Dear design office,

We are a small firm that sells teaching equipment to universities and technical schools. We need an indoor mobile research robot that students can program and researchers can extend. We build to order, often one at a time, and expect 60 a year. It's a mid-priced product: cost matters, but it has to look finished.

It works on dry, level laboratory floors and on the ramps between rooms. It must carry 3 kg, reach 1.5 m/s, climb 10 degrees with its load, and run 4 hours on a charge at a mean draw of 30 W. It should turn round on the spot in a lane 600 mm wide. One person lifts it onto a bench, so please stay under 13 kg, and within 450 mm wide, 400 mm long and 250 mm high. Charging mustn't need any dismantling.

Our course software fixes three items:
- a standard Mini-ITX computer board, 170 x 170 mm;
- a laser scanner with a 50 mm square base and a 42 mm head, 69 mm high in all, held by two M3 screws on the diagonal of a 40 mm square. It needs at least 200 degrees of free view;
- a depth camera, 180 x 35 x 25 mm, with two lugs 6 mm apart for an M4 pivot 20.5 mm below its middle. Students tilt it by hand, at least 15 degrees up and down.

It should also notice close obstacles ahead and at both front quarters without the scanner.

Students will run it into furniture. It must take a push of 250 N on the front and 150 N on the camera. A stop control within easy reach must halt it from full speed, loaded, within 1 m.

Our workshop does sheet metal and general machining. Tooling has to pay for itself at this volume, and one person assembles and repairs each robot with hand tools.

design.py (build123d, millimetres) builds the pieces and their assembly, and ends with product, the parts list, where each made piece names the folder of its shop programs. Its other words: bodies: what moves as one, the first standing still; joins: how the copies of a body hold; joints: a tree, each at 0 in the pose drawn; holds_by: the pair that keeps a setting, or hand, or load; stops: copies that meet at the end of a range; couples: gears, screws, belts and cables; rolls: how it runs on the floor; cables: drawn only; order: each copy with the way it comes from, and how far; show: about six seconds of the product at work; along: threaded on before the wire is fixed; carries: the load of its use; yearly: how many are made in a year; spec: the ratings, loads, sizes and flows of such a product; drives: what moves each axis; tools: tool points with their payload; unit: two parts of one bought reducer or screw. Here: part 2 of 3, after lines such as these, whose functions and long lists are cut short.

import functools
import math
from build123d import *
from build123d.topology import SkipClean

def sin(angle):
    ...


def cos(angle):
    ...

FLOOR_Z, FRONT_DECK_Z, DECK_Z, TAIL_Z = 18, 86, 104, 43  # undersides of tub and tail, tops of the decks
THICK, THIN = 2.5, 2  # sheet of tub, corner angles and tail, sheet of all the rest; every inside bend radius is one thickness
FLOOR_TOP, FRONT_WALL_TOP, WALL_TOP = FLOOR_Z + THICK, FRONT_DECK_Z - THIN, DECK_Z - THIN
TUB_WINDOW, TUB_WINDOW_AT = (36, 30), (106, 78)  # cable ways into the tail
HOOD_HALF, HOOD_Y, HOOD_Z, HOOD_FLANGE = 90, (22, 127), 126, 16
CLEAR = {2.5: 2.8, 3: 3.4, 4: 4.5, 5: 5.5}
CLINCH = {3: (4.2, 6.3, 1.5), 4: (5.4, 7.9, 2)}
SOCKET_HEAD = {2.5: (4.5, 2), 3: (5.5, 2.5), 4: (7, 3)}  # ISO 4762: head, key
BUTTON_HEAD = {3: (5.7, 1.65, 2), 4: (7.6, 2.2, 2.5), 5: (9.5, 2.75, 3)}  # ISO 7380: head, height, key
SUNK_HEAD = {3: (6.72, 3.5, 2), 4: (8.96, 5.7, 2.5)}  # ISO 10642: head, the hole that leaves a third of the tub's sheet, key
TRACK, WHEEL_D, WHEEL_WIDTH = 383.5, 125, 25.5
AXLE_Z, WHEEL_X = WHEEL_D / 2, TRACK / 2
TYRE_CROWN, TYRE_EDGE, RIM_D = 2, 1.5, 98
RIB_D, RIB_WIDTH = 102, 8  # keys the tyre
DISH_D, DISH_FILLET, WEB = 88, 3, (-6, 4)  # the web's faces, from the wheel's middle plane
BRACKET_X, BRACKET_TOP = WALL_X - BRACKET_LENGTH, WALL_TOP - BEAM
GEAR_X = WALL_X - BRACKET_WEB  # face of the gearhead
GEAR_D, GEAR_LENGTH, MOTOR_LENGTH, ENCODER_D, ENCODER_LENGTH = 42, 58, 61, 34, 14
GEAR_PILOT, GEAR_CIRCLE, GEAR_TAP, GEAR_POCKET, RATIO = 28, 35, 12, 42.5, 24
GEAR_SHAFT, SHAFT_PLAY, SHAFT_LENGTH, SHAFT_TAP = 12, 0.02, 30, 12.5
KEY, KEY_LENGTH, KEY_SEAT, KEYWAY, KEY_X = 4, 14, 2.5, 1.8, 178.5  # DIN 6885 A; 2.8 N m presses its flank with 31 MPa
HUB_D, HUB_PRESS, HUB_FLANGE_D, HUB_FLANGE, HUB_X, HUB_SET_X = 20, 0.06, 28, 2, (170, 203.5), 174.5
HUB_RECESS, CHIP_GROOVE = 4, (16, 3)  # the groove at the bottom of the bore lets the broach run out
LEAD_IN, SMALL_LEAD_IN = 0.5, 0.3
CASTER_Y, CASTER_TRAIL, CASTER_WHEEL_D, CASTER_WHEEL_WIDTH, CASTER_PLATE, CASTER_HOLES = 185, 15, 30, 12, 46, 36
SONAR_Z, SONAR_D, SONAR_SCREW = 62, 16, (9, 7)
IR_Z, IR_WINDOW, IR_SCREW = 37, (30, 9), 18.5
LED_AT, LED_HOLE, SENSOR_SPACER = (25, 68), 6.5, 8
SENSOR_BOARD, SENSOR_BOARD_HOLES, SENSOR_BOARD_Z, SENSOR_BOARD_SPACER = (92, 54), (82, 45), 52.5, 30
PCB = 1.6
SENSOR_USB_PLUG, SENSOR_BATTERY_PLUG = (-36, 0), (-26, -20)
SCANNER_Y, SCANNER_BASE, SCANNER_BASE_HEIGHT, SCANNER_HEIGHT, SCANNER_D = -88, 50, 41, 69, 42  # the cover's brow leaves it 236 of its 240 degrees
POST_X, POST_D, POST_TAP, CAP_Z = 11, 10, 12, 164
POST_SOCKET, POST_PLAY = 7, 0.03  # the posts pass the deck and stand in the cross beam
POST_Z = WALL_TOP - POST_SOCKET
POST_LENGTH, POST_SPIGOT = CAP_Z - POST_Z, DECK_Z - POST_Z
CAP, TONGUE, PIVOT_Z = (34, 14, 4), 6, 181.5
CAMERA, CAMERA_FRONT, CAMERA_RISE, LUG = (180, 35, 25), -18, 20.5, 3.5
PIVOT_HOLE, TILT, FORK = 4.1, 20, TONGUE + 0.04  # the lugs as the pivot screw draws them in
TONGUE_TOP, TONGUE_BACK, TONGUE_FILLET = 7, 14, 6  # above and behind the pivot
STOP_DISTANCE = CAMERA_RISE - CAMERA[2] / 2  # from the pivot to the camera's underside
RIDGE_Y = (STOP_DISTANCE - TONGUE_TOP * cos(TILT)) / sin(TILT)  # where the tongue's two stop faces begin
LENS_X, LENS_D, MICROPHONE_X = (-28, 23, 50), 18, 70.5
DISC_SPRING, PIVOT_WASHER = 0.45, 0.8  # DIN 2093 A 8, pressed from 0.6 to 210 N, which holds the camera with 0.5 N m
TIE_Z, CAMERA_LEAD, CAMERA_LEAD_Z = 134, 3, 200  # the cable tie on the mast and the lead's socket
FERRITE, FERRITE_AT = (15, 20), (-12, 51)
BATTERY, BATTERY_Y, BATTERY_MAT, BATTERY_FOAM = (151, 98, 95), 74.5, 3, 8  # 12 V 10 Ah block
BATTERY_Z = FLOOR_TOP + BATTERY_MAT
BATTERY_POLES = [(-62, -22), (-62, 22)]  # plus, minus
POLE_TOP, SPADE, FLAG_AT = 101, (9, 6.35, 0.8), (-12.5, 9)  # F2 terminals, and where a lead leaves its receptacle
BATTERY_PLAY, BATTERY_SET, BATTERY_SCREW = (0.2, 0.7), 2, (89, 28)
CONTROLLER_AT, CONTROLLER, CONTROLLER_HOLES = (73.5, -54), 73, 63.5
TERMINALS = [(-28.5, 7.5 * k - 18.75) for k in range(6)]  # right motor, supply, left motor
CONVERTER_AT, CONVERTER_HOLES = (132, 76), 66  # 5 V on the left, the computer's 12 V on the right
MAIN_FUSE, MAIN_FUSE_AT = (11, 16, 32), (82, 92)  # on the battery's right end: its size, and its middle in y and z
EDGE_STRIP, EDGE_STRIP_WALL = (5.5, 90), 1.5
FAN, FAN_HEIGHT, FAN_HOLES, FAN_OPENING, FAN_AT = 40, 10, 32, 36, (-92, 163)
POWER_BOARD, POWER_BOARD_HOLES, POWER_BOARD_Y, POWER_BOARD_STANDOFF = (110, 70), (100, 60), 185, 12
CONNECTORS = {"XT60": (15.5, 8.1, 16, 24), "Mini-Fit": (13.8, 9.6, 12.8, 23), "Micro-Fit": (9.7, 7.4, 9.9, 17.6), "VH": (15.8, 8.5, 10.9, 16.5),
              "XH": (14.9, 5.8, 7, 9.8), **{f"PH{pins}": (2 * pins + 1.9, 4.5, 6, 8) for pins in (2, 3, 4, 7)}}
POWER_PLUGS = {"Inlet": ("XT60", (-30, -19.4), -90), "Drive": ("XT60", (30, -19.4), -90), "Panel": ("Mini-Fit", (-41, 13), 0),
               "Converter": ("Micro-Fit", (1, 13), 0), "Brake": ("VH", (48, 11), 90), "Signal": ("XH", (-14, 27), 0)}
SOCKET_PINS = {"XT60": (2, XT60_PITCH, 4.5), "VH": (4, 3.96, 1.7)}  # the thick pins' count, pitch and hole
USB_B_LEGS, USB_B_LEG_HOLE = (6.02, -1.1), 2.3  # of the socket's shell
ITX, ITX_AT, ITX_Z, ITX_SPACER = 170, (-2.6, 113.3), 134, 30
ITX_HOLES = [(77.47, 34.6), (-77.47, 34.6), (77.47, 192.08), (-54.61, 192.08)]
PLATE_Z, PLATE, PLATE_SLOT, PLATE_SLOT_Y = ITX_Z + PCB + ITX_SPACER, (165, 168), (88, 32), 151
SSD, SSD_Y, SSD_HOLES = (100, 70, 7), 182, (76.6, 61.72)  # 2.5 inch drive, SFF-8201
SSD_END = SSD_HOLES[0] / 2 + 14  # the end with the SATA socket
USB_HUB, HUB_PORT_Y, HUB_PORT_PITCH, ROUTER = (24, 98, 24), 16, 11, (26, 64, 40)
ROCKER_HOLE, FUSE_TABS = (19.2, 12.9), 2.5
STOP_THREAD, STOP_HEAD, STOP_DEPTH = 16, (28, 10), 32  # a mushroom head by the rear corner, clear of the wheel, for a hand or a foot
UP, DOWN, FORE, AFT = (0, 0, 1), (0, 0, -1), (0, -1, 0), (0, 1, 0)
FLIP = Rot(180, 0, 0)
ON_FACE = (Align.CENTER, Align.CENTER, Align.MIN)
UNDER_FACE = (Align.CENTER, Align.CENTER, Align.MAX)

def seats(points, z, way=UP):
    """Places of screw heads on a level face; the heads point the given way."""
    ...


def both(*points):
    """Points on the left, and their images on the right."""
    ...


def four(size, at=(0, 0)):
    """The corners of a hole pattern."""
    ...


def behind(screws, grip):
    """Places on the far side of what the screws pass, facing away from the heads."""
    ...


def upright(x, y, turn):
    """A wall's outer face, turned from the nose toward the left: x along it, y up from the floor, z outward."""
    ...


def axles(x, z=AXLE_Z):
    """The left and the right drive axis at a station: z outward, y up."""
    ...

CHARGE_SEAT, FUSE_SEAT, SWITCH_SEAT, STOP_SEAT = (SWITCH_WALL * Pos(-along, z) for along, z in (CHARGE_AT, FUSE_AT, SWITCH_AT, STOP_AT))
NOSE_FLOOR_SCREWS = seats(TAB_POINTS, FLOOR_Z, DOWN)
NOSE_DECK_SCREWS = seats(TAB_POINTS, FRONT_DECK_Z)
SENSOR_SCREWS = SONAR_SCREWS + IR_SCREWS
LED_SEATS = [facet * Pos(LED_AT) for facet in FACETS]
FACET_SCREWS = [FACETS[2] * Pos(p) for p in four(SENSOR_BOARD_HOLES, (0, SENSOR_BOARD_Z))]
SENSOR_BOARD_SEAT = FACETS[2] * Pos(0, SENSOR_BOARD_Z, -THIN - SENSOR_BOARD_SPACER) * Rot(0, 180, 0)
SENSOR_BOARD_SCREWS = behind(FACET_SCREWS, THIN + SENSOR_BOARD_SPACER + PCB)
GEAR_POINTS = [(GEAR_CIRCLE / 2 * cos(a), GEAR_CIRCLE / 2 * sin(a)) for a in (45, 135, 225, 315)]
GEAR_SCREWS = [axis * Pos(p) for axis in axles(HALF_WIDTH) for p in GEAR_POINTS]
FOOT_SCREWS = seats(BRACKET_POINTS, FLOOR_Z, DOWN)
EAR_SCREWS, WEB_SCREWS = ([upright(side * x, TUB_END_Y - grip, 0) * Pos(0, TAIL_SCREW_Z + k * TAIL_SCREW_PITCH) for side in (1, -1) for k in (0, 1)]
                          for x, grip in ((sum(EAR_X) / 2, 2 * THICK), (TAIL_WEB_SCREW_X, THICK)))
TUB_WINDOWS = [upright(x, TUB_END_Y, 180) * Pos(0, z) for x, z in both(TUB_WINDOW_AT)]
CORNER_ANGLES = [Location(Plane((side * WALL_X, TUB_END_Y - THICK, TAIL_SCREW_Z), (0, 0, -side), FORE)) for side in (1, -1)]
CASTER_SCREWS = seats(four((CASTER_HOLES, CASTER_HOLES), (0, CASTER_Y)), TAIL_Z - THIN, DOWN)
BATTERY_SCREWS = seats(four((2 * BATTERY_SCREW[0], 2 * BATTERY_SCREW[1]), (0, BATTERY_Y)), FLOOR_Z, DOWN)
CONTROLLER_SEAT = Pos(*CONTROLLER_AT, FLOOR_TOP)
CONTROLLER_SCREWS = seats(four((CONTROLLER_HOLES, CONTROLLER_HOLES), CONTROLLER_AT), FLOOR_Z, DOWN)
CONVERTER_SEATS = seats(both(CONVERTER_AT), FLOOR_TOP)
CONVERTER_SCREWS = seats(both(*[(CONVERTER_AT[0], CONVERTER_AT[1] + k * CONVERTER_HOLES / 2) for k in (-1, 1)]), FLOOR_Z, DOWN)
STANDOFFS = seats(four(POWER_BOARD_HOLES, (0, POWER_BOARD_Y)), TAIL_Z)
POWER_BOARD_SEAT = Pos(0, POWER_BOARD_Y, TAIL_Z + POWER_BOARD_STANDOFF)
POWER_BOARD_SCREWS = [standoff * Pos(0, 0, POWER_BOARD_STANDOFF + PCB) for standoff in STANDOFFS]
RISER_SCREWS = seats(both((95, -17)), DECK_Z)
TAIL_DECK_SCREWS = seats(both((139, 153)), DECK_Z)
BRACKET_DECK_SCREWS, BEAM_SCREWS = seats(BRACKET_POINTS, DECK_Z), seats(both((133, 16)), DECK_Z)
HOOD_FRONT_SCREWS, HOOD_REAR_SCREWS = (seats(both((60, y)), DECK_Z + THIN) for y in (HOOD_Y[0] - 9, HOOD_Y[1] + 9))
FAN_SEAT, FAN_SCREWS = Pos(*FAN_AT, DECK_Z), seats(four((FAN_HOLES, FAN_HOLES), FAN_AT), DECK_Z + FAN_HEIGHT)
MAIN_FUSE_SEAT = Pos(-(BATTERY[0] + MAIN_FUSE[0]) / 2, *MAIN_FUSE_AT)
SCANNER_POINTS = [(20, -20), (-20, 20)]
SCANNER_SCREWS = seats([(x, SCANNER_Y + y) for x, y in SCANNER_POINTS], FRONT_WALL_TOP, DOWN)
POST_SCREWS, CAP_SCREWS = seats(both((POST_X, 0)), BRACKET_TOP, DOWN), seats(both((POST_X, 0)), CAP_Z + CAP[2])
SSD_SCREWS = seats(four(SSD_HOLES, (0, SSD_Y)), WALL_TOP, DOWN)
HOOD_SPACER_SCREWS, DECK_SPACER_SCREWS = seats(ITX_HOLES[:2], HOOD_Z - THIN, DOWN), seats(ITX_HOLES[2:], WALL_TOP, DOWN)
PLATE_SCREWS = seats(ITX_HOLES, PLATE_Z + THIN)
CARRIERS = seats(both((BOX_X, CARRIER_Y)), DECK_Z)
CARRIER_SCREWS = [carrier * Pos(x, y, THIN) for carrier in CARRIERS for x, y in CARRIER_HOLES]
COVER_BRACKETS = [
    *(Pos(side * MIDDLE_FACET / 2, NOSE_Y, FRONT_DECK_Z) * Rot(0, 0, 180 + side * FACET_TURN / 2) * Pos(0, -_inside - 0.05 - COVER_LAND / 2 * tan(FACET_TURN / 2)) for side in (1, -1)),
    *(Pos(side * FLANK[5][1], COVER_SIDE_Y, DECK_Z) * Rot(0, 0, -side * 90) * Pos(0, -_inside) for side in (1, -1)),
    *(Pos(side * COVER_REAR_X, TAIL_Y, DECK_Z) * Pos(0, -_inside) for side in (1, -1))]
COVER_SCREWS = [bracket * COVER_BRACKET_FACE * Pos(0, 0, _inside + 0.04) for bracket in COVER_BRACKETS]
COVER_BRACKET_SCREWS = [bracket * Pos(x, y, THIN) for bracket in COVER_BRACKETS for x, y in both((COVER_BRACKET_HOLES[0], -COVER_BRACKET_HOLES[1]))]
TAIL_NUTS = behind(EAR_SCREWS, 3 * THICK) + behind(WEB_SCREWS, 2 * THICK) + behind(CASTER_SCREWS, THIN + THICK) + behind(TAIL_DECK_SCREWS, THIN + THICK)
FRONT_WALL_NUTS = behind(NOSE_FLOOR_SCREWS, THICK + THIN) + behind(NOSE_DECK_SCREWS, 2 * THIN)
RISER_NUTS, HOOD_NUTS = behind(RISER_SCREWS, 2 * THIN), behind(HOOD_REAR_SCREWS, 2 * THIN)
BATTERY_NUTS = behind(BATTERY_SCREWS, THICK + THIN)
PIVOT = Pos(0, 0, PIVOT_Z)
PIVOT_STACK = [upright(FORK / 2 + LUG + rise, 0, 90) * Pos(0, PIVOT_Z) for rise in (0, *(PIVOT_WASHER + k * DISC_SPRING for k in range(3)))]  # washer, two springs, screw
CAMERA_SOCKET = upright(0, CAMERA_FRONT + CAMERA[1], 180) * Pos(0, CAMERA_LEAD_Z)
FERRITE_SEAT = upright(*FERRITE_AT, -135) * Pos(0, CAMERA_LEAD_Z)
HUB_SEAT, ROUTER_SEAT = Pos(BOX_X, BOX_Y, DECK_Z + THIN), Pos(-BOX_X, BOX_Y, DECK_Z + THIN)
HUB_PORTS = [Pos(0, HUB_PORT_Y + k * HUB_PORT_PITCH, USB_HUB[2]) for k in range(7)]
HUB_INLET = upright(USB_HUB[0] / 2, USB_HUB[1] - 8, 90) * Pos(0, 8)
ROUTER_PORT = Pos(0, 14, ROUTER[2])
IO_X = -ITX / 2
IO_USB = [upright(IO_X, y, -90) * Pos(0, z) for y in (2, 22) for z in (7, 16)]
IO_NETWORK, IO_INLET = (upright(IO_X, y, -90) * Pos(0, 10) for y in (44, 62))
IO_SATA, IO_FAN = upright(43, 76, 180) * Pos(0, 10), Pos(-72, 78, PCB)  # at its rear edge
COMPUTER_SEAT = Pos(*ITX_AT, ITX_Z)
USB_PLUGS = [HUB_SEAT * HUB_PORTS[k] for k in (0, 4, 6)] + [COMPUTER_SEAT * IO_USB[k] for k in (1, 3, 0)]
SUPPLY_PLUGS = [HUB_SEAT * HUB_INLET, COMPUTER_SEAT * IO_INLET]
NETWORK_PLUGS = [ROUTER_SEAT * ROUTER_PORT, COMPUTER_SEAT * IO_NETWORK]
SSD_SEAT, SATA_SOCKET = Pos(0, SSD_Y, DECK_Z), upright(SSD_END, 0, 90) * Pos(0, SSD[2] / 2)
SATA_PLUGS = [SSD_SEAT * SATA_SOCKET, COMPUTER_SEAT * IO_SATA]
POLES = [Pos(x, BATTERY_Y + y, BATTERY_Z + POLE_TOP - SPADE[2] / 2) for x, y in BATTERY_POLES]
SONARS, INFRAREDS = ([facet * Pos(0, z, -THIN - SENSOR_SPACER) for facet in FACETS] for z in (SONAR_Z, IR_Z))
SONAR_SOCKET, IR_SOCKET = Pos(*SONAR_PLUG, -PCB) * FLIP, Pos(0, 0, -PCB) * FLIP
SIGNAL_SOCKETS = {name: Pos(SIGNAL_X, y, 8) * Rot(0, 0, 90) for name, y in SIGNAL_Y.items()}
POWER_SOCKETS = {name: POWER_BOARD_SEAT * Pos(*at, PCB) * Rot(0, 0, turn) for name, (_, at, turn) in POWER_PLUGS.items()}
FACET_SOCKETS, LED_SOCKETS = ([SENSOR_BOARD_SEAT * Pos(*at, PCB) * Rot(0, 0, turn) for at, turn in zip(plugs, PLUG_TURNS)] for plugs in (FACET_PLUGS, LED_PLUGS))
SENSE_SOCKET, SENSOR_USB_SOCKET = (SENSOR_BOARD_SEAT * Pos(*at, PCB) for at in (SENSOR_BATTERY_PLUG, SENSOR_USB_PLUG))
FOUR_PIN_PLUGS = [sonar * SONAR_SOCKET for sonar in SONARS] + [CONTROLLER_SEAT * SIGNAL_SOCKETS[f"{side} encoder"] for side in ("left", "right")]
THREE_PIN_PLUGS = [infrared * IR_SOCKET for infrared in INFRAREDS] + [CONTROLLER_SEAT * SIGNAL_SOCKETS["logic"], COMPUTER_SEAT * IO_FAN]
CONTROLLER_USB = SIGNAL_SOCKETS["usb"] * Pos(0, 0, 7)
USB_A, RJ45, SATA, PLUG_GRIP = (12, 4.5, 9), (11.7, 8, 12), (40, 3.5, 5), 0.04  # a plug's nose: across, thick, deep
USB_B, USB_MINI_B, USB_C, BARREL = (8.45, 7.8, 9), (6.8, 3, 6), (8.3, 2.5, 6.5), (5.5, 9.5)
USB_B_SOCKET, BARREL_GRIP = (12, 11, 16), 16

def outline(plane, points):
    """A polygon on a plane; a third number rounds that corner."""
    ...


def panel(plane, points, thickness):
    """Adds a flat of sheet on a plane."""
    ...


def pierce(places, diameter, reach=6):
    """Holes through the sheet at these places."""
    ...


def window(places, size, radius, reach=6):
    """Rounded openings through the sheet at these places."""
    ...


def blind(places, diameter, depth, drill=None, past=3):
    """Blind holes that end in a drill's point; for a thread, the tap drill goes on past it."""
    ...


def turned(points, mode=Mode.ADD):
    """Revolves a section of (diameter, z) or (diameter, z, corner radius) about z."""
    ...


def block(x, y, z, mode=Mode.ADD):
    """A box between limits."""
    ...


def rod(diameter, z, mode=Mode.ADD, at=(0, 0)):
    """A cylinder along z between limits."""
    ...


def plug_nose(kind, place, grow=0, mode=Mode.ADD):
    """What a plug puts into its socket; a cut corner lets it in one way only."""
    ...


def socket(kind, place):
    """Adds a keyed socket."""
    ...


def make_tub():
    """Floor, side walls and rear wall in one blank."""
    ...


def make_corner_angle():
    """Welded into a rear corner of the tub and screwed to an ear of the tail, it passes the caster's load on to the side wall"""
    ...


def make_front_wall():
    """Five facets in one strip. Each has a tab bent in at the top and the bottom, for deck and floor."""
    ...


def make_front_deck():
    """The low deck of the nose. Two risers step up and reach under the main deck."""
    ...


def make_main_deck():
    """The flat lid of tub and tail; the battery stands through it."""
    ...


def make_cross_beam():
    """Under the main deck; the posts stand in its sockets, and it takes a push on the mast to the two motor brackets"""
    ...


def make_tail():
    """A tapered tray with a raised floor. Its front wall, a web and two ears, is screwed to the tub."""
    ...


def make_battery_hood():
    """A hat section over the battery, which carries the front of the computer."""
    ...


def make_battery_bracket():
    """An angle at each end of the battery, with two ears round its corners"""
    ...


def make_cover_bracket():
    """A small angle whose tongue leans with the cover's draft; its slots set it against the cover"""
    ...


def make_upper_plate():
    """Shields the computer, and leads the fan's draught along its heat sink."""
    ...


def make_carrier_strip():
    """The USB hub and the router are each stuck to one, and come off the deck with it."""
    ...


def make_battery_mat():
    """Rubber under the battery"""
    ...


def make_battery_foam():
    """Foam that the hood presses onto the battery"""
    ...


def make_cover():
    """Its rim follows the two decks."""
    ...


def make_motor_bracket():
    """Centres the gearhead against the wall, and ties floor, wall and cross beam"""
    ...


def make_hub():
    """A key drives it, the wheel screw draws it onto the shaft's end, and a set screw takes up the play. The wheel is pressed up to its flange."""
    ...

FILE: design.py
def rim_section():
    """The outside of the rim with the rib that keys the tyre, as (diameter, z) from the inner face to the outer."""
    face, rib = WHEEL_WIDTH / 2, RIB_WIDTH / 2
    return [(RIM_D, -face), (RIM_D, -rib - 1), (RIB_D, -rib), (RIB_D, rib), (RIM_D, rib + 1), (RIM_D, face)]


def make_wheel_centre():
    """A disc, dished on both sides."""
    face = WHEEL_WIDTH / 2
    with BuildPart() as centre:
        turned([(HUB_D, WEB[0]), (DISH_D, WEB[0], DISH_FILLET), (DISH_D, 1 - face), (DISH_D + 2, -face), *rim_section(), (DISH_D + 2, face), (DISH_D, face - 1),
                (DISH_D, WEB[1], DISH_FILLET), (HUB_D + 2 * LEAD_IN, WEB[1]), (HUB_D, WEB[1] - LEAD_IN)])
    return centre.part


def make_tyre():
    """A crowned rubber tread, vulcanised onto the wheel centre."""
    face, shoulder = WHEEL_WIDTH / 2, WHEEL_D / 2 - TYRE_CROWN
    with BuildPart() as tyre:
        with BuildSketch(Plane.XZ) as section:
            with BuildLine():
                Polyline((shoulder, -face), *[(d / 2, z) for d, z in rim_section()], (shoulder, face))
                ThreePointArc((shoulder, face), (WHEEL_D / 2, 0), (shoulder, -face))
            make_face()
            fillet(section.vertices().group_by(Axis.X)[-1], TYRE_EDGE)
        revolve(axis=Axis.Z)
    return tyre.part


# ---------------------------------------------------------------- camera mast


def make_mast_post():
    """Its lower end is turned to fit the cross beam."""
    spigot_d = POST_D - POST_PLAY
    with BuildPart() as post:
        turned([(0, 0), (spigot_d - 2 * LEAD_IN, 0), (spigot_d, LEAD_IN), (spigot_d, POST_SPIGOT), (POST_D, POST_SPIGOT),
                (POST_D, POST_LENGTH - LEAD_IN), (POST_D - 2 * LEAD_IN, POST_LENGTH), (0, POST_LENGTH)])
        blind([FLIP, Pos(0, 0, POST_LENGTH)], 4, POST_TAP, 3.3)
    return post.part


def stop_face(y):
    """The height of the tongue's stop faces above the cap's underside."""
    return PIVOT_Z - CAP_Z + (STOP_DISTANCE - abs(y) * sin(TILT)) / cos(TILT)


def make_mast_cap():
    """Joins the posts. The camera tilts on its tongue until it lies flat on a stop face; the long rear one takes a push of 150 N with about 12 MPa."""
    half, front, top = TONGUE / 2, -CAP[1] / 2, stop_face(RIDGE_Y)
    with BuildPart() as cap:
        with BuildSketch() as base:
            SlotOverall(*CAP[:2])
            Rectangle(TONGUE, TONGUE_BACK, align=(Align.CENTER, Align.MIN))
            fillet(base.vertices().sort_by_distance((0, -front, 0))[:2], TONGUE_FILLET)
        extrude(amount=CAP[2])
        panel(Plane.YZ.offset(-half), [(front, 0), (TONGUE_BACK, 0), *[(y, stop_face(y)) for y in (TONGUE_BACK, RIDGE_Y, -RIDGE_Y, front)]], TONGUE)
        for side in (1, -1):  # lead-in for the lugs
            extrude(outline(Plane.XZ, [(side * half, top - LEAD_IN), (side * half, top), (side * (half - LEAD_IN), top)]), TONGUE_BACK, both=True, mode=Mode.SUBTRACT)
        pierce([upright(0, 0, 90) * Pos(0, PIVOT_Z - CAP_Z)], PIVOT_HOLE)
        pierce(seats(both((POST_X, 0)), 0), CLEAR[4])
    return cap.part


# ---------------------------------------------------------------- circuit boards, bare


def bare_board(size, holes):
    """Adds a board with its four screw holes."""
    with BuildSketch() as shape:
        RectangleRounded(*size, 2)
        with Locations(*four(holes)):
            Circle(1.6, mode=Mode.SUBTRACT)
    extrude(shape.sketch, PCB)


def make_sensor_board():
    """Reads the range sensors and the battery, and lights the LEDs"""
    with BuildPart() as board:
        bare_board(SENSOR_BOARD, SENSOR_BOARD_HOLES)
        pierce([Pos(SENSOR_USB_PLUG) * Pos(leg) for leg in both(USB_B_LEGS)], USB_B_LEG_HOLE)
    return board.part


def make_power_board():
    """Resetting fuses, the low-voltage cut-off, and the relays that feed and brake the motors"""
    with BuildPart() as board:
        bare_board(POWER_BOARD, POWER_BOARD_HOLES)
        for kind, at, turn in POWER_PLUGS.values():
            if kind in SOCKET_PINS:
                count, pitch, hole = SOCKET_PINS[kind]
                pierce([Pos(at) * Rot(0, 0, turn) * pin for pin in GridLocations(pitch, 0, count, 1)], hole)
    return board.part


# ---------------------------------------------------------------- bought units

MOTOR_END = -GEAR_LENGTH - MOTOR_LENGTH
BEARING_END, CARRIER_END, ROTOR_SHAFT = -30, -42, 5
MOTOR_LEAD_Z, ENCODER_LEAD_Z = AXLE_Z - GEAR_D / 2 - 3, AXLE_Z + 10


def make_gearhead():
    """The case with its output bearings and ring gear."""
    with BuildPart() as head:
        rod(GEAR_D, (-GEAR_LENGTH, 0))
        rod(GEAR_PILOT - 0.04, (0, 2))
        rod(GEAR_SHAFT + 0.04, (BEARING_END, 2), Mode.SUBTRACT)
        rod(GEAR_SHAFT + 4, (1, 2), Mode.SUBTRACT)
        rod(GEAR_D - 7, (-GEAR_LENGTH, BEARING_END), Mode.SUBTRACT)
        for point in GEAR_POINTS:
            rod(4, (-GEAR_TAP, 0), Mode.SUBTRACT, point)
    return head.part


def key_outline(width):
    """Of the key, on the floor of its seat in the shaft."""
    with BuildSketch(Plane.YZ.offset(GEAR_SHAFT / 2 - KEY_SEAT)) as key:
        with Locations((0, KEY_X - GEAR_X)):
            SlotOverall(KEY_LENGTH, width, rotation=90)
    return key.sketch


def make_gearhead_shaft():
    """The output shaft with its key seat, centre thread and retaining ring, and the planet carrier."""
    with BuildPart() as shaft:
        rod(GEAR_SHAFT - SHAFT_PLAY, (CARRIER_END, SHAFT_LENGTH))
        chamfer(shaft.edges().sort_by(Axis.Z)[-1], LEAD_IN)
        rod(GEAR_SHAFT + 3, (1.05, 2))
        rod(GEAR_D - 9, (CARRIER_END, BEARING_END - 0.05))
        extrude(key_outline(KEY - 0.04), KEY, mode=Mode.SUBTRACT)
        blind([Pos(0, 0, SHAFT_LENGTH)], 5, SHAFT_TAP, 4.2)
    return shaft.part


def make_shaft_key():
    with BuildPart() as key:
        extrude(key_outline(KEY - 0.02), KEY)
    return key.part


def make_motor():
    """The can with its magnets and end shields, and the lead block under its rear end."""
    with BuildPart() as motor:
        rod(GEAR_D, (MOTOR_END, -GEAR_LENGTH))
        chamfer(motor.edges().filter_by(GeomType.CIRCLE), 1)
        rod(28, (MOTOR_END + 5, -GEAR_LENGTH - 5), Mode.SUBTRACT)
        rod(ROTOR_SHAFT + 0.06, (MOTOR_END, -GEAR_LENGTH), Mode.SUBTRACT)
        block((-5, 5), (-GEAR_D / 2 - 6, -GEAR_D / 2 + 2), (MOTOR_END + 2, MOTOR_END + 12))
    return motor.part


def make_motor_rotor():
    """Shaft, commutator, armature and sun pinion."""
    with BuildPart() as rotor:
        rod(ROTOR_SHAFT, (MOTOR_END - 9, CARRIER_END - 0.5))
        rod(12, (MOTOR_END + 5.1, MOTOR_END + 16))
        rod(27, (MOTOR_END + 16, -GEAR_LENGTH - 8))
        rod(9, (-GEAR_LENGTH + 0.1, CARRIER_END - 0.5))
    return rotor.part


def make_encoder():
    """The cap with its Hall sensors; the lead leaves its end."""
    with BuildPart() as cap:
        rod(ENCODER_D, (MOTOR_END - ENCODER_LENGTH, MOTOR_END))
        fillet(cap.edges().filter_by(GeomType.CIRCLE).sort_by(Axis.Z)[0], 2)
        rod(ENCODER_D - 8, (MOTOR_END - 11, MOTOR_END), Mode.SUBTRACT)
    return cap.part


def make_encoder_magnet():
    with BuildPart() as magnet:
        rod(22, (MOTOR_END - 9, MOTOR_END - 4))
        rod(ROTOR_SHAFT, (MOTOR_END - 9, MOTOR_END - 4), Mode.SUBTRACT)
    return magnet.part


def make_ring(bore, outside, width):
    """A washer or plain spacer."""
    with BuildPart() as ring:
        rod(outside, (0, width))
        rod(bore, (0, width), Mode.SUBTRACT)
    return ring.part


def make_caster_plate():
    """The plate with its ball race and kingpin; z = 0 lies against the tail."""
    with BuildPart() as plate:
        with BuildSketch():
            RectangleRounded(CASTER_PLATE, CASTER_PLATE, 5)
            with Locations(*four((CASTER_HOLES, CASTER_HOLES))):
                Circle(CLEAR[4] / 2, mode=Mode.SUBTRACT)
        extrude(amount=-THIN)
        rod(26, (-5, -THIN))
        rod(7, (-10, -5))
        rod(12, (-11.5, -10))
    return plate.part


def make_caster_fork():
    """The pressed fork with its axle rivet."""
    axle_z, inner = CASTER_WHEEL_D / 2 - TAIL_Z, CASTER_WHEEL_WIDTH / 2 + 0.5
    with BuildPart() as fork:
        rod(29, (-9.9, -5.05))
        rod(7.1, (-10, -5), Mode.SUBTRACT)
        for x in (inner, -inner - 1.5):
            panel(Plane.YZ.offset(x), [(-12, -9), (12, -9), (CASTER_TRAIL + 5, -15, 4), (CASTER_TRAIL + 5, axle_z - 5, 4.5), (CASTER_TRAIL - 3, axle_z - 5, 6), (-12, -13, 3)], 1.5)
        with Locations(Pos(0, CASTER_TRAIL, axle_z) * Rot(0, 90, 0)):
            Cylinder(2, 2 * inner + 3)
            with Locations((0, 0, inner + 2), (0, 0, -inner - 2)):
                Cylinder(3.2, 1)
    return fork.part


def make_caster_wheel():
    half = CASTER_WHEEL_WIDTH / 2
    with BuildPart() as wheel:
        turned([(4.1, -half - 0.4), (9, -half - 0.4), (9, 1.5 - half), (22, 1.5 - half), (22, -half), (CASTER_WHEEL_D, -half, 2),
                (CASTER_WHEEL_D, half, 2), (22, half), (22, half - 1.5), (9, half - 1.5), (9, half + 0.4), (4.1, half + 0.4)])
    return wheel.part


def make_sonar():
    """The transducer; z = 0 is the front of its board."""
    with BuildPart() as sonar:
        rod(SONAR_D, (0, 11.5))
        chamfer(sonar.edges().sort_by(Axis.Z)[-1], 0.4)
    return sonar.part


def make_sonar_board():
    with BuildPart() as board:
        block((-12, 12), (-10, 10), (-PCB, 0))
        socket("PH4", SONAR_SOCKET)
        for k in (-1, 1):
            rod(3.1, (-PCB, 0), Mode.SUBTRACT, (k * SONAR_SCREW[0], -k * SONAR_SCREW[1]))
    return board.part


def make_infrared_sensor():
    """z = 0 is the front of its ears. Its plug goes in from behind."""
    with BuildPart() as sensor:
        with BuildSketch():
            SlotOverall(44.5, 7.5)
            with Locations(*both((IR_SCREW, 0))):
                Circle(1.6, mode=Mode.SUBTRACT)
        extrude(amount=-PCB)
        block((-14.7, 14.7), (-6.5, 6.5), (-PCB, 5))
        block((-14.6, 14.6), (-4.1, 4.1), (5, 12))
        socket("PH3", IR_SOCKET)
        block((-5, 6), (-3, 3), (11, 12), Mode.SUBTRACT)
        for x in both((10, 0)):
            rod(5, (10.5, 12), Mode.SUBTRACT, x)
    return sensor.part


def make_infrared_lens():
    with BuildPart() as lens:
        turned([(0, 0), (5, 0), (5, 1.9, 1.2), (0, 1.9)])
    return lens.part


def make_led():
    with BuildPart() as led:
        turned([(0, 0), (5.8, 0), (5.8, 1), (5, 1), (5, 8.6, 2.45), (0, 8.6)])
        block((-1.5, 1.5), (-0.25, 0.25), (-4, 0))
    return led.part


def make_led_clip():
    """z = 0 is the wall's outer face."""
    with BuildPart() as clip:
        turned([(5 - PLUG_GRIP, -5), (6, -5), (7.2, -THIN - 0.4), (7.2, -THIN), (LED_HOLE - 0.1, -THIN), (LED_HOLE - 0.1, 0), (7.8, 0), (7.2, 0.9), (5 - PLUG_GRIP, 0.9)])
        block((-0.5, 0.5), (-4, 4), (-5, -0.3), Mode.SUBTRACT)
        block((-4, 4), (-0.5, 0.5), (-5, -0.3), Mode.SUBTRACT)
    return clip.part


def make_scanner_base():
    with BuildPart() as base:
        with BuildSketch():
            RectangleRounded(SCANNER_BASE, SCANNER_BASE, 2)
        extrude(amount=SCANNER_BASE_HEIGHT)
        for point in SCANNER_POINTS:
            rod(3, (0, 6), Mode.SUBTRACT, point)
        block((-SCANNER_BASE / 2 - 8, -SCANNER_BASE / 2), (8, 20), (10, 18))  # its mini-B plug
    return base.part


def make_scanner_head():
    """The window runs round it, between foot and lid."""
    top = SCANNER_HEIGHT - SCANNER_BASE_HEIGHT
    with BuildPart() as head:
        turned([(0, 0), (SCANNER_D, 0), (SCANNER_D - 1, 10), (SCANNER_D - 2.5, 10), (SCANNER_D - 3.5, 19), (SCANNER_D - 2.5, 19), (SCANNER_D - 4.5, top, 1.5), (0, top)])
    return head.part


def make_camera():
    """The bar, with the two lugs of its hinge; the origin is the pivot."""
    length, depth, height = CAMERA
    front = Plane.XZ.offset(-CAMERA_FRONT).shift_origin((0, CAMERA_FRONT, CAMERA_RISE))
    with BuildPart() as camera:
        with BuildSketch(front):
            SlotOverall(length, height)
        extrude(amount=-depth)
        chamfer(camera.edges().group_by(Axis.Y)[-1], 1.5, 5, reference=camera.faces().sort_by(Axis.Y)[-1])
        fillet(camera.edges().group_by(Axis.Y)[0], 0.8)
        with BuildSketch(front):
            with Locations(*both((35, 0))):
                SlotOverall(50, height - 4)
        extrude(amount=-1, mode=Mode.SUBTRACT)
        with BuildSketch(front.offset(-1)):
            with Locations(*[(x, 0) for x in LENS_X]):
                Circle(LENS_D / 2)
        extrude(amount=-1, mode=Mode.SUBTRACT)
        with BuildSketch(front):
            with Locations(*both((MICROPHONE_X, -5.5))):
                Circle(2)
        extrude(amount=-2, mode=Mode.SUBTRACT)
        extrude(outline(Plane.XY, [(-9, CAMERA_FRONT - 1), (9, CAMERA_FRONT - 1), (5, CAMERA_FRONT + 4), (-5, CAMERA_FRONT + 4)]), 40, dir=UP, mode=Mode.SUBTRACT)
        for x in (FORK / 2, -FORK / 2 - LUG):
            with BuildSketch(Plane.YZ.offset(x)):
                Circle(6.5)
                Rectangle(13, CAMERA_RISE - 10, align=(Align.CENTER, Align.MIN))
                Circle(PIVOT_HOLE / 2, mode=Mode.SUBTRACT)
            extrude(amount=LUG)
        with Locations(PIVOT.inverse() * CAMERA_SOCKET):
            Box(*USB_C, align=UNDER_FACE, mode=Mode.SUBTRACT)
    return camera.part


def make_camera_window():
    with BuildPart() as glass:
        rod(LENS_D, (0, 1.2))
    return glass.part


def make_ferrite():
    """Snapped round the camera's lead."""
    with BuildPart() as ferrite:
        Cylinder(FERRITE[0] / 2, FERRITE[1])
        fillet(ferrite.edges().filter_by(GeomType.CIRCLE), 2)
        Hole(CAMERA_LEAD / 2)
    return ferrite.part


def make_battery():
    """A sealed lead-acid block with two 6.3 mm spade terminals."""
    with BuildPart() as battery:
        with BuildSketch():
            RectangleRounded(*BATTERY[:2], 3)
        extrude(amount=BATTERY[2])
        for x, y in BATTERY_POLES:
            across = (y - SPADE[1] / 2, y + SPADE[1] / 2)
            block((x, x + SPADE[2]), across, (BATTERY[2], POLE_TOP))
            block((x - SPADE[0], x), across, (POLE_TOP - SPADE[2], POLE_TOP))
    return battery.part


def make_flag_receptacle():
    """Insulated, for a 6.3 mm spade; the origin is at the spade's root."""
    slot = (SPADE[2] - PLUG_GRIP) / 2
    with BuildPart() as flag:
        block((FLAG_AT[0], -1), (-4.5, 4.5), (-2, 2))
        with Locations(Pos(*FLAG_AT) * Rot(90, 0, 0)):
            Cylinder(2.7, FLAG_AT[1] + 4.5, align=ON_FACE)
        block((-SPADE[0], 0), (-SPADE[1] / 2, SPADE[1] / 2), (-slot, slot), Mode.SUBTRACT)
    return flag.part


def make_main_fuse():
    """An in-line holder; the blade lies under the cap on its side."""
    thick, width, height = MAIN_FUSE
    with BuildPart() as holder:
        Box(thick, width, height)
        fillet(holder.edges().filter_by(Axis.Z), 1.5)
        block((-thick / 2 + 1, thick / 2 - 1), (-width / 2 - 14, -width / 2), (-12, 12))
    return holder.part


def make_edge_strip():
    """Lines the deck's edge beside the battery's leads; the origin is on the middle of that edge."""
    (width, length), half = EDGE_STRIP, THIN / 2 + EDGE_STRIP_WALL
    with BuildPart() as strip:
        panel(Plane.XZ.offset(-length / 2), [(EDGE_STRIP_WALL - width, -half), (EDGE_STRIP_WALL, -half, 1), (EDGE_STRIP_WALL, half, 1), (EDGE_STRIP_WALL - width, half)], length)
        block((-width, 0), (-length, length), (-THIN / 2, THIN / 2), Mode.SUBTRACT)
    return strip.part


def make_fan():
    """The frame, with four struts to the motor's pin."""
    with BuildPart() as fan:
        with BuildSketch():
            RectangleRounded(FAN, FAN, 3)
            Circle(FAN / 2 - 1, mode=Mode.SUBTRACT)
            with Locations(*four((FAN_HOLES, FAN_HOLES))):
                Circle(CLEAR[3] / 2, mode=Mode.SUBTRACT)
        extrude(amount=FAN_HEIGHT)
        with BuildSketch():
            Circle(9)
            Rectangle(FAN - 1, 2)
            Rectangle(2, FAN - 1)
        extrude(amount=1.5)
        rod(5, (1.5, 2))
        rod(3, (2, 8))
        rod(5, (8, 9))
    return fan.part


def make_fan_rotor():
    with BuildPart() as rotor:
        with PolarLocations(13, 7):
            with Locations((0, 0, 5.5)):
                Box(9, 8, 0.8, rotation=(35, 0, 0))
        rod(19, (2.05, 9.5))
        rod(3.06, (2, 9.5), Mode.SUBTRACT)
        rod(6, (7.95, 9.5), Mode.SUBTRACT)
    return rotor.part


def make_motor_controller():
    """On its heat plate; screw terminals on the right, signal sockets on the left."""
    with BuildPart() as unit:
        with BuildSketch():
            RectangleRounded(CONTROLLER, CONTROLLER, 3)
            with Locations(*four((CONTROLLER_HOLES, CONTROLLER_HOLES))):
                Circle(CLEAR[3] / 2, mode=Mode.SUBTRACT)
        extrude(amount=THIN)
        block((-22, 22), (-35, 35), (THIN, 21))
        block((-35, -22), (-24, 24), (THIN, 16))
        block((22, 35), (-24, 24), (THIN, 8))
        for name, kind in (("logic", "PH3"), ("left encoder", "PH4"), ("right encoder", "PH4")):
            socket(kind, SIGNAL_SOCKETS[name])
        with Locations(CONTROLLER_USB):
            Box(8, 4.2, 7, align=UNDER_FACE)
            Box(*USB_MINI_B, align=UNDER_FACE, mode=Mode.SUBTRACT)
        for terminal in TERMINALS:
            rod(4, (13, 16), Mode.SUBTRACT, terminal)
    return unit.part


def make_converter():
    """Potted in a finned case with two ears; both converters have it."""
    with BuildPart() as unit:
        with BuildSketch():
            SlotOverall(CONVERTER_HOLES + 10, 12, rotation=90)
            with Locations((0, CONVERTER_HOLES / 2), (0, -CONVERTER_HOLES / 2)):
                Circle(CLEAR[3] / 2, mode=Mode.SUBTRACT)
        extrude(amount=THIN)
        block((-20, 20), (-28, 28), (0, 21))
        for k in range(-3, 4):
            block((5 * k - 1, 5 * k + 1), (-28, 20), (17, 21), Mode.SUBTRACT)
    return unit.part


def make_computer():
    """The Mini-ITX board, about its middle."""
    with BuildPart() as board:
        with BuildSketch():
            RectangleRounded(ITX, ITX, 2)
            with Locations(*[(x - ITX_AT[0], y - ITX_AT[1]) for x, y in ITX_HOLES]):
                Circle(2, mode=Mode.SUBTRACT)
        extrude(amount=PCB)
        socket("PH3", IO_FAN)
    return board.part


def make_heat_sink():
    with BuildPart() as sink:
        block((-8, 72), (-78, 5), (PCB, PCB + 4))
        for k in range(14):
            block((-8, 72), (6.25 * k - 78, 6.25 * k - 76.25), (PCB, PCB + 24))
    return sink.part


def make_computer_ports():
    """The row of shielded sockets on the board's right edge: USB 2.0 type A, RJ45 and the 5.5 x 2.5 inlet."""
    with BuildPart() as ports:
        block((IO_X, IO_X + 20), (-55, 70), (PCB, 3))
        block((IO_X, IO_X + 14), (-55, -12), (PCB, 16))
        for y, height in ((2, 21), (22, 21), (44, 18), (63, 26)):
            block((IO_X, IO_X + 20), (y - 8, y + 7.9 - (y > 60)), (PCB, height))
        with Locations(*IO_USB):
            Box(*USB_A, align=UNDER_FACE, mode=Mode.SUBTRACT)
        with Locations(IO_NETWORK):
            Box(*RJ45, align=UNDER_FACE, mode=Mode.SUBTRACT)
        pierce([IO_INLET], *BARREL)
    return ports.part


def make_memory():
    """A memory module in its socket."""
    with BuildPart() as memory:
        block((-50, 83), (14, 21), (PCB, 8))
        block((-47, 80), (16, 19), (8, 28))
    return memory.part


def make_power_socket():
    """The board's socket for the drive's supply and SATA."""
    with BuildPart() as outlet:
        block((22, 64), (62, 76), (PCB, 19))
        with Locations(IO_SATA):
            Box(*SATA, align=UNDER_FACE, mode=Mode.SUBTRACT)
    return outlet.part


def make_ssd():
    with BuildPart() as drive:
        with BuildSketch():
            with Locations((SSD_END - SSD[0] / 2, 0)):
                RectangleRounded(*SSD[:2], 3)
        extrude(amount=SSD[2])
        with Locations(SATA_SOCKET):
            Box(*SATA, align=UNDER_FACE, mode=Mode.SUBTRACT)
        for point in four(SSD_HOLES):
            rod(3, (0, 4), Mode.SUBTRACT, point)
    return drive.part


def make_usb_hub():
    """Seven ports in a row on top; the origin is under its front end."""
    width, length, height = USB_HUB
    with BuildPart() as hub:
        panel(Plane.YZ.offset(-width / 2), [(0, 0), (length, 0), (length, height, 11), (0, height, 11)], width)
        with Locations(*HUB_PORTS):
            Box(*USB_A, align=UNDER_FACE, mode=Mode.SUBTRACT)
        pierce([HUB_INLET], *BARREL)
    return hub.part


def make_router():
    with BuildPart() as router:
        with BuildSketch():
            RectangleRounded(*ROUTER[:2], 2, align=(Align.CENTER, Align.MIN))
        extrude(amount=ROUTER[2])
        with Locations(ROUTER_PORT):
            Box(*RJ45, align=UNDER_FACE, mode=Mode.SUBTRACT)
        block((-5, 5), (48, 55), (ROUTER[2], ROUTER[2] + 8))  # its micro-B plug
    return router.part


def make_plug(nose, grip):
    """A moulded plug, which the springs of its socket grip; z = 0 is the socket's mouth."""
    with BuildPart() as plug:
        Box(nose[0], nose[1] + PLUG_GRIP, nose[2], align=UNDER_FACE)
        with BuildSketch():
            RectangleRounded(nose[0] + 3, nose[1] + 3, 2)
        extrude(amount=grip)
        with Locations((0, 0, grip)):
            Cone(3.2, 2.4, 4, align=ON_FACE)
    return plug.part


def make_supply_plug():
    """A barrel plug; z = 0 is the socket's mouth."""
    d, depth = BARREL[0] + PLUG_GRIP, BARREL[1]
    with BuildPart() as plug:
        turned([(0, -depth), (d - 1, -depth), (d, 0.5 - depth), (d, 0), (9, 0), (9, BARREL_GRIP - 4), (5, BARREL_GRIP), (0, BARREL_GRIP)])
    return plug.part


def make_socket(kind):
    """Soldered to a board at z = 0."""
    with BuildPart() as shroud:
        socket(kind, Location())
    return shroud.part

def make_keyed_plug(kind):
    """Crimped on its leads; z = 0 is the foot of its socket."""
    across, thick, height, top = CONNECTORS[kind]
    with BuildPart() as plug:
        block((-across / 2, across / 2), (-thick / 2, thick / 2), (height, top))
        plug_nose(kind, Location(), PLUG_GRIP)
    return plug.part


def make_usb_socket():
    """Type B, upright on the sensor board."""
    with BuildPart() as shell:
        Box(*USB_B_SOCKET, align=ON_FACE)
        with Locations((0, 0, USB_B_SOCKET[2])):
            Box(*USB_B, align=UNDER_FACE, mode=Mode.SUBTRACT)
    return shell.part


def make_angled_usb_plug():
    """Type B; z = 0 is the socket's mouth, and the lead leaves toward -x."""
    with BuildPart() as plug:
        block((-14, 6), (-5.5, 5.5), (0, 12))
        fillet(plug.edges().filter_by(Axis.X), 2)
        Box(USB_B[0], USB_B[1] + PLUG_GRIP, USB_B[2], align=UNDER_FACE)
    return plug.part


def make_grommet(size, radius, sheet):
    """Lines a cable way; z = 0 is the sheet's outer face."""
    with BuildPart() as grommet:
        for grow, start, length in ((1.5, 0, 1.5), (0, -sheet, sheet), (1.5, -sheet - 1.5, 1.5)):
            with BuildSketch(Plane.XY.offset(start)):
                RectangleRounded(size[0] + 2 * grow, size[1] + 2 * grow, radius + grow)
            extrude(amount=length)
        window([Location()], (size[0] - 3, size[1] - 3), radius - 1.5)
    return grommet.part


def make_cable_tie():
    """Round a mast post and the camera's cable behind it."""
    with BuildPart() as tie:
        for grow, mode in ((1, Mode.ADD), (0, Mode.SUBTRACT)):
            with BuildSketch():
                Circle(POST_D / 2 + grow)
                Rectangle(3.2 + 2 * grow, POST_D / 2 + 3.2 + grow, align=(Align.CENTER, Align.MIN))
            extrude(amount=2.5, mode=mode)
        block((-POST_D / 2 - 4, -POST_D / 2 - 0.2), (-2, 2), (-0.75, 3.25))
    return tie.part


def make_main_switch():
    with BuildPart() as switch:
        block((-10.5, 10.5), (-7.5, 7.5), (0, 2))
        block((-9.5, 9.5), (-6.35, 6.35), (-11, 0))
        block((-3.9, 3.9), (-2.4, 2.4), (-17.1, -11))
        panel(Plane.XZ.offset(-5), [(-8.3, 2), (8.3, 2), (8.3, 5.1), (0, 3.1), (-8.3, 3.1)], 10)
    return switch.part


def make_stop_button():
    (head, height), body = STOP_HEAD, STOP_DEPTH - 4
    with BuildPart() as button:
        turned([(0, -body), (14, -body), (14, -12), (STOP_THREAD, -12), (STOP_THREAD, 0), (20, 0), (20, 2), (12, 2), (12, 5), (head, 5), (head, height, 4), (0, height)])
        block((-3, 3), (-0.3, 0.3), (-STOP_DEPTH, -body))
    return button.part


def make_fuse_holder():
    with BuildPart() as holder:
        turned([(0, -34), (10.5, -34), (10.5, -11), (12, -11), (12, 0), (15, 0), (15, 2), (12, 2), (12, 4, 0.5), (0, 4)])
        block((-6, 6), (-0.6, 0.6), (2.8, 4), Mode.SUBTRACT)
        for y in (-FUSE_TABS, FUSE_TABS):
            block((-SPADE[1] / 2, SPADE[1] / 2), (y - SPADE[2] / 2, y + SPADE[2] / 2), (-39, -34))
    return holder.part


def make_charge_socket():
    with BuildPart() as jack:
        turned([(0, -13), (6.5, -13), (6.5, -8), (8, -8), (8, 0), (10, 0), (10, 2), (5.6, 2), (5.6, -7), (2, -7), (2, 1), (0, 1)])
    return jack.part


# ---------------------------------------------------------------- standard parts


def key_socket(key, top, depth):
    """The hexagon socket of a screw."""
    with BuildSketch(Plane.XY.offset(top)) as hexagon:
        RegularPolygon(key / 2, 6, major_radius=False)
    extrude(hexagon.sketch, -depth, mode=Mode.SUBTRACT)


@functools.cache
def make_screw(d, length):
    """ISO 4762."""
    head, key = SOCKET_HEAD[d]
    with BuildPart() as screw:
        turned([(0, -length), (0.77 * d, -length), (d, 0.12 * d - length), (d, 0), (head, 0), (head, 0.9 * d), (0.9 * head, d), (0, d)])
        key_socket(key, d, 0.55 * d)
    return screw.part


@functools.cache
def make_button_screw(d, length):
    """ISO 7380."""
    head, height, key = BUTTON_HEAD[d]
    with BuildPart() as screw:
        turned([(0, -length), (0.77 * d, -length), (d, 0.12 * d - length), (d, 0), (head, 0), (head, 0.15 * height), (0.9 * head, 0.4 * height), (0.45 * head, height), (0, height)])
        key_socket(key, height, 0.6 * height)
    return screw.part


@functools.cache
def make_sunk_screw(d, length):
    """ISO 10642."""
    head, _, key = SUNK_HEAD[d]
    with BuildPart() as screw:
        turned([(0, -length), (0.8 * d, -length), (d, 0.1 * d - length), (d, (d - head) / 2), (head, 0), (0, 0)])
        key_socket(key, 0, 0.4 * d)
    return screw.part


def make_set_screw(d, length):
    """ISO 4026."""
    with BuildPart() as screw:
        turned([(0, -length), (0.77 * d, -length), (d, 0.12 * d - length), (d, 0), (0, 0)])
        key_socket(d / 2, 0, 0.39 * length)
    return screw.part


def make_nut(d, flats, height, collar=0):
    """A hexagon nut; with a collar, one that holds a nylon insert."""
    with BuildPart() as nut:
        with BuildSketch():
            RegularPolygon(flats / 2, 6, major_radius=False)
        extrude(amount=height)
        if collar:
            rod(0.94 * flats, (height, height + collar))
        rod(d, (0, height + collar), Mode.SUBTRACT)
    return nut.part


@functools.cache
def make_clinch_nut(d):
    shank, body, height = CLINCH[d]
    with BuildPart() as nut:
        turned([(d, -0.9), (shank, -0.9), (shank, 0), (body, 0), (body, height), (d, height)])
    return nut.part


def make_stud_spacer():
    """A round M3 spacer with a stud below and a thread above."""
    with BuildPart() as spacer:
        rod(6, (0, ITX_SPACER))
        rod(3, (-5, 0))
        rod(3, (ITX_SPACER - 8, ITX_SPACER), Mode.SUBTRACT)
    return spacer.part


# ---------------------------------------------------------------- assembly

if __name__ == "__main__":
    here = Location()
    m4x8, m3x6, m3x8, nut_m3, nut_m4 = make_screw(4, 8), make_screw(3, 6), make_screw(3, 8), make_clinch_nut(3), make_clinch_nut(4)
    gears = axles(GEAR_X)
    caster = Pos(0, CASTER_Y, TAIL_Z)
    converter, long_spacer = make_converter(), make_ring(3, 6, ITX_SPACER)

    def copies(piece, places):
        return [place * piece for place in places]

    assembly = Compound(children=[
        here * make_tub(),  # Tub-1
        *copies(make_corner_angle(), CORNER_ANGLES),  # Corner angle
        here * make_front_wall(),  # Front wall-1
        here * make_front_deck(),  # Front deck-1
        here * make_main_deck(),  # Main deck-1
        here * make_cross_beam(),  # Cross beam-1
        here * make_tail(),  # Tail-1
        here * make_battery_hood(),  # Battery hood-1
        here * make_cover(),  # Cover-1
        *copies(make_cover_bracket(), COVER_BRACKETS),  # Cover bracket
        *copies(make_motor_bracket(), axles(BRACKET_X)),  # Motor bracket
        *copies(make_gearhead(), gears),  # Gearhead
        *copies(make_gearhead_shaft(), gears),  # Gearhead shaft
        *copies(make_motor(), gears),  # Motor
        *copies(make_motor_rotor(), gears),  # Motor rotor
        *copies(make_encoder(), gears),  # Encoder
        *copies(make_encoder_magnet(), gears),  # Encoder magnet
        *copies(make_shaft_key(), gears),  # Shaft key
        *copies(make_hub(), axles(HUB_X[0])),  # Hub
        *copies(make_wheel_centre(), axles(WHEEL_X)),  # Wheel centre
        *copies(make_tyre(), axles(WHEEL_X)),  # Tyre
        *copies(make_set_screw(4, 4), [a * Pos(0, (GEAR_SHAFT - SHAFT_PLAY) / 2 + 4) * Rot(-90, 0, 0) for a in axles(HUB_SET_X)]),  # Hub set screw
        *copies(make_button_screw(5, 20), axles(HUB_X[1] - HUB_RECESS)),  # Wheel screw
        caster * make_caster_plate(),  # Caster plate-1
        caster * make_caster_fork(),  # Caster fork-1
        Pos(0, CASTER_Y + CASTER_TRAIL, CASTER_WHEEL_D / 2) * Rot(0, 90, 0) * make_caster_wheel(),  # Caster wheel-1
        *copies(make_sonar(), SONARS),  # Sonar
        *copies(make_sonar_board(), SONARS),  # Sonar board
        *copies(make_infrared_sensor(), INFRAREDS),  # Infrared sensor
        *copies(make_infrared_lens(), [place * Pos(x, y, 10.5) for place in INFRAREDS for x, y in both((10, 0))]),  # Infrared lens
        *copies(make_led_clip(), LED_SEATS),  # LED clip
        *copies(make_led(), [place * Pos(0, 0, -6) for place in LED_SEATS]),  # LED
        SENSOR_BOARD_SEAT * make_sensor_board(),  # Sensor board-1
        *copies(make_socket("PH7"), FACET_SOCKETS),  # Facet socket
        *copies(make_keyed_plug("PH7"), FACET_SOCKETS),  # Facet plug
        *copies(make_socket("PH2"), [*LED_SOCKETS, SENSE_SOCKET]),  # Two-pin socket
        *copies(make_keyed_plug("PH2"), [*LED_SOCKETS, SENSE_SOCKET]),  # Two-pin plug
        *copies(make_keyed_plug("PH3"), THREE_PIN_PLUGS),  # Three-pin plug
        *copies(make_keyed_plug("PH4"), FOUR_PIN_PLUGS),  # Four-pin plug
        SENSOR_USB_SOCKET * make_usb_socket(),  # USB socket-1
        SENSOR_USB_SOCKET * Pos(0, 0, USB_B_SOCKET[2]) * make_angled_usb_plug(),  # Angled USB plug-1
        Pos(0, SCANNER_Y, FRONT_DECK_Z) * make_scanner_base(),  # Scanner base-1
        Pos(0, SCANNER_Y, FRONT_DECK_Z + SCANNER_BASE_HEIGHT) * make_scanner_head(),  # Scanner head-1
        *copies(make_mast_post(), seats(both((POST_X, 0)), POST_Z)),  # Mast post
        Pos(0, 0, CAP_Z) * make_mast_cap(),  # Mast cap-1
        PIVOT * make_camera(),  # Camera-1
        *copies(make_camera_window(), [upright(x, CAMERA_FRONT + 2, 0) * Pos(0, PIVOT_Z + CAMERA_RISE) for x in LENS_X]),  # Camera window
        CAMERA_SOCKET * make_plug(USB_C, 5),  # Camera plug-1
        FERRITE_SEAT * make_ferrite(),  # Ferrite-1
        Pos(-POST_X, 0, TIE_Z) * make_cable_tie(),  # Cable tie-1
        PIVOT_STACK[0] * make_ring(4.3, 9, PIVOT_WASHER),  # Pivot washer-1
        *copies(make_ring(4.2, 8, DISC_SPRING), PIVOT_STACK[1:3]),  # Disc spring
        PIVOT_STACK[3] * make_screw(4, 22),  # Pivot screw-1
        behind(PIVOT_STACK, FORK + 2 * LUG)[0] * make_nut(4, 7, 3.2, 1.8),  # Pivot nut-1
        Pos(0, BATTERY_Y, BATTERY_Z) * make_battery(),  # Battery-1
        *copies(make_flag_receptacle(), POLES),  # Flag receptacle
        MAIN_FUSE_SEAT * make_main_fuse(),  # Main fuse-1
        Pos(-HOOD_HALF, BATTERY_Y, DECK_Z - THIN / 2) * make_edge_strip(),  # Edge strip-1
        Pos(0, BATTERY_Y, FLOOR_TOP) * make_battery_mat(),  # Battery mat-1
        Pos(0, BATTERY_Y, HOOD_Z - THIN - BATTERY_FOAM) * make_battery_foam(),  # Battery foam-1
        *copies(make_battery_bracket(), [Pos(0, BATTERY_Y, FLOOR_TOP) * Rot(0, 0, turn) * Pos(BATTERY[0] / 2 + BATTERY_PLAY[0], 0) for turn in (0, 180)]),  # Battery bracket
        POWER_BOARD_SEAT * make_power_board(),  # Power board-1
        POWER_SOCKETS["Inlet"] * make_socket("XT60"),  # Inlet socket-1
        POWER_SOCKETS["Inlet"] * make_keyed_plug("XT60"),  # Inlet plug-1
        POWER_SOCKETS["Drive"] * make_socket("XT60"),  # Drive socket-1
        POWER_SOCKETS["Drive"] * make_keyed_plug("XT60"),  # Drive plug-1
        POWER_SOCKETS["Panel"] * make_socket("Mini-Fit"),  # Panel socket-1
        POWER_SOCKETS["Panel"] * make_keyed_plug("Mini-Fit"),  # Panel plug-1
        POWER_SOCKETS["Converter"] * make_socket("Micro-Fit"),  # Converter socket-1
        POWER_SOCKETS["Converter"] * make_keyed_plug("Micro-Fit"),  # Converter plug-1
        POWER_SOCKETS["Brake"] * make_socket("VH"),  # Brake socket-1
        POWER_SOCKETS["Brake"] * make_keyed_plug("VH"),  # Brake plug-1
        POWER_SOCKETS["Signal"] * make_socket("XH"),  # Signal socket-1
        POWER_SOCKETS["Signal"] * make_keyed_plug("XH"),  # Signal plug-1
        CONTROLLER_SEAT * make_motor_controller(),  # Motor controller-1
        CONTROLLER_SEAT * CONTROLLER_USB * make_plug(USB_MINI_B, 10),  # Mini USB plug-1
        CONVERTER_SEATS[0] * converter,  # Converter-1
        CONVERTER_SEATS[1] * converter,  # Computer supply-1
        *copies(make_supply_plug(), SUPPLY_PLUGS),  # Supply plug
        FAN_SEAT * make_fan(),  # Fan-1
        FAN_SEAT * make_fan_rotor(),  # Fan rotor-1
        *copies(make_grommet(TUB_WINDOW, 6, THICK), TUB_WINDOWS),  # Grommet
        SWITCH_SEAT * make_main_switch(),  # Main switch-1
        STOP_SEAT * make_stop_button(),  # Stop button-1
        FUSE_SEAT * make_fuse_holder(),  # Fuse holder-1
        CHARGE_SEAT * make_charge_socket(),  # Charge socket-1
        behind([FUSE_SEAT], THICK)[0] * make_nut(12, 18, 6),  # Panel nut-1
        behind([STOP_SEAT], THICK)[0] * make_nut(STOP_THREAD, 24, 8),  # Stop nut-1
        behind([CHARGE_SEAT], THICK)[0] * make_nut(8, 13, 4),  # Socket nut-1
        COMPUTER_SEAT * make_computer(),  # Computer-1
        COMPUTER_SEAT * make_heat_sink(),  # Heat sink-1
        COMPUTER_SEAT * make_computer_ports(),  # Computer ports-1
        COMPUTER_SEAT * make_memory(),  # Memory-1
        COMPUTER_SEAT * make_power_socket(),  # Computer power socket-1
        SSD_SEAT * make_ssd(),  # SSD-1
        *copies(make_plug(SATA, 10), SATA_PLUGS),  # SATA plug
        Pos(0, 0, PLATE_Z) * make_upper_plate(),  # Upper plate-1
        *copies(make_carrier_strip(), CARRIERS),  # Carrier strip
        HUB_SEAT * make_usb_hub(),  # USB hub-1
        ROUTER_SEAT * make_router(),  # Router-1
        *copies(make_plug(USB_A, 14), USB_PLUGS),  # USB plug
        *copies(make_plug(RJ45, 10), NETWORK_PLUGS),  # Network plug
        *copies(make_ring(3, 6, ITX_Z - HOOD_Z), seats(ITX_HOLES[:2], HOOD_Z)),  # Short spacer
        *copies(long_spacer, seats(ITX_HOLES[2:], DECK_Z) + behind(FACET_SCREWS, THIN)),  # Long spacer
        *copies(make_stud_spacer(), seats(ITX_HOLES, ITX_Z + PCB)),  # Stud spacer
        *copies(make_ring(2.7, 4.5, SENSOR_SPACER), behind(SENSOR_SCREWS, THIN)),  # Sensor spacer
        *copies(make_ring(3, CLINCH[3][0], POWER_BOARD_STANDOFF), STANDOFFS),  # Standoff
        *copies(make_screw(2.5, 16), SENSOR_SCREWS),  # Sensor screw
        *copies(make_nut(2.5, 5, 2, 0.75), behind(SENSOR_SCREWS, THIN + SENSOR_SPACER + PCB)),  # Sensor nut
        *copies(m3x8, FACET_SCREWS),  # Facet screw
        *copies(m3x6, SENSOR_BOARD_SCREWS + POWER_BOARD_SCREWS),  # Board screw
        *copies(make_sunk_screw(4, 8), NOSE_FLOOR_SCREWS),  # Floor screw
        *copies(make_button_screw(4, 8), BATTERY_SCREWS),  # Battery screw
        *copies(m4x8, NOSE_DECK_SCREWS),  # Nose screw
        *copies(m4x8, RISER_SCREWS + TAIL_DECK_SCREWS),  # Deck screw
        *copies(m4x8, HOOD_REAR_SCREWS),  # Hood screw
        *copies(make_screw(4, 12), HOOD_FRONT_SCREWS + BEAM_SCREWS),  # Beam screw
        *copies(m4x8, WEB_SCREWS),  # Tail screw
        *copies(make_screw(4, 10), EAR_SCREWS),  # Ear screw
        *copies(m4x8, CASTER_SCREWS),  # Caster screw
        *copies(make_sunk_screw(4, 12), FOOT_SCREWS),  # Foot screw
        *copies(make_button_screw(4, 20), BRACKET_DECK_SCREWS),  # Bracket screw
        *copies(make_screw(4, 12), POST_SCREWS + CAP_SCREWS),  # Mast screw
        *copies(make_sunk_screw(4, 16), GEAR_SCREWS),  # Gearhead screw
        *copies(make_button_screw(3, 10), CONTROLLER_SCREWS),  # Controller screw
        *copies(make_sunk_screw(3, 10), CONVERTER_SCREWS),  # Converter screw
        *copies(make_nut(3, 5.5, 2.4, 1.6), behind(CONTROLLER_SCREWS + CONVERTER_SCREWS, THIN + THICK)),  # Unit nut
        *copies(make_screw(3, 16), FAN_SCREWS),  # Fan screw
        *copies(m3x6, SCANNER_SCREWS),  # Scanner screw
        *copies(make_screw(3, 5), SSD_SCREWS),  # SSD screw
        *copies(m3x6, HOOD_SPACER_SCREWS + DECK_SPACER_SCREWS),  # Spacer screw
        *copies(m3x8, PLATE_SCREWS),  # Plate screw
        *copies(make_screw(3, 10), CARRIER_SCREWS),  # Carrier screw
        *copies(m3x6, COVER_BRACKET_SCREWS),  # Cover bracket screw
        *copies(make_button_screw(4, 8), COVER_SCREWS),  # Cover screw
        *copies(nut_m4, TAIL_NUTS),  # Tail nut
        *copies(nut_m4, FRONT_WALL_NUTS),  # Front wall nut
        *copies(nut_m4, RISER_NUTS),  # Riser nut
        *copies(nut_m4, HOOD_NUTS),  # Hood nut
        *copies(nut_m4, BATTERY_NUTS),  # Battery nut
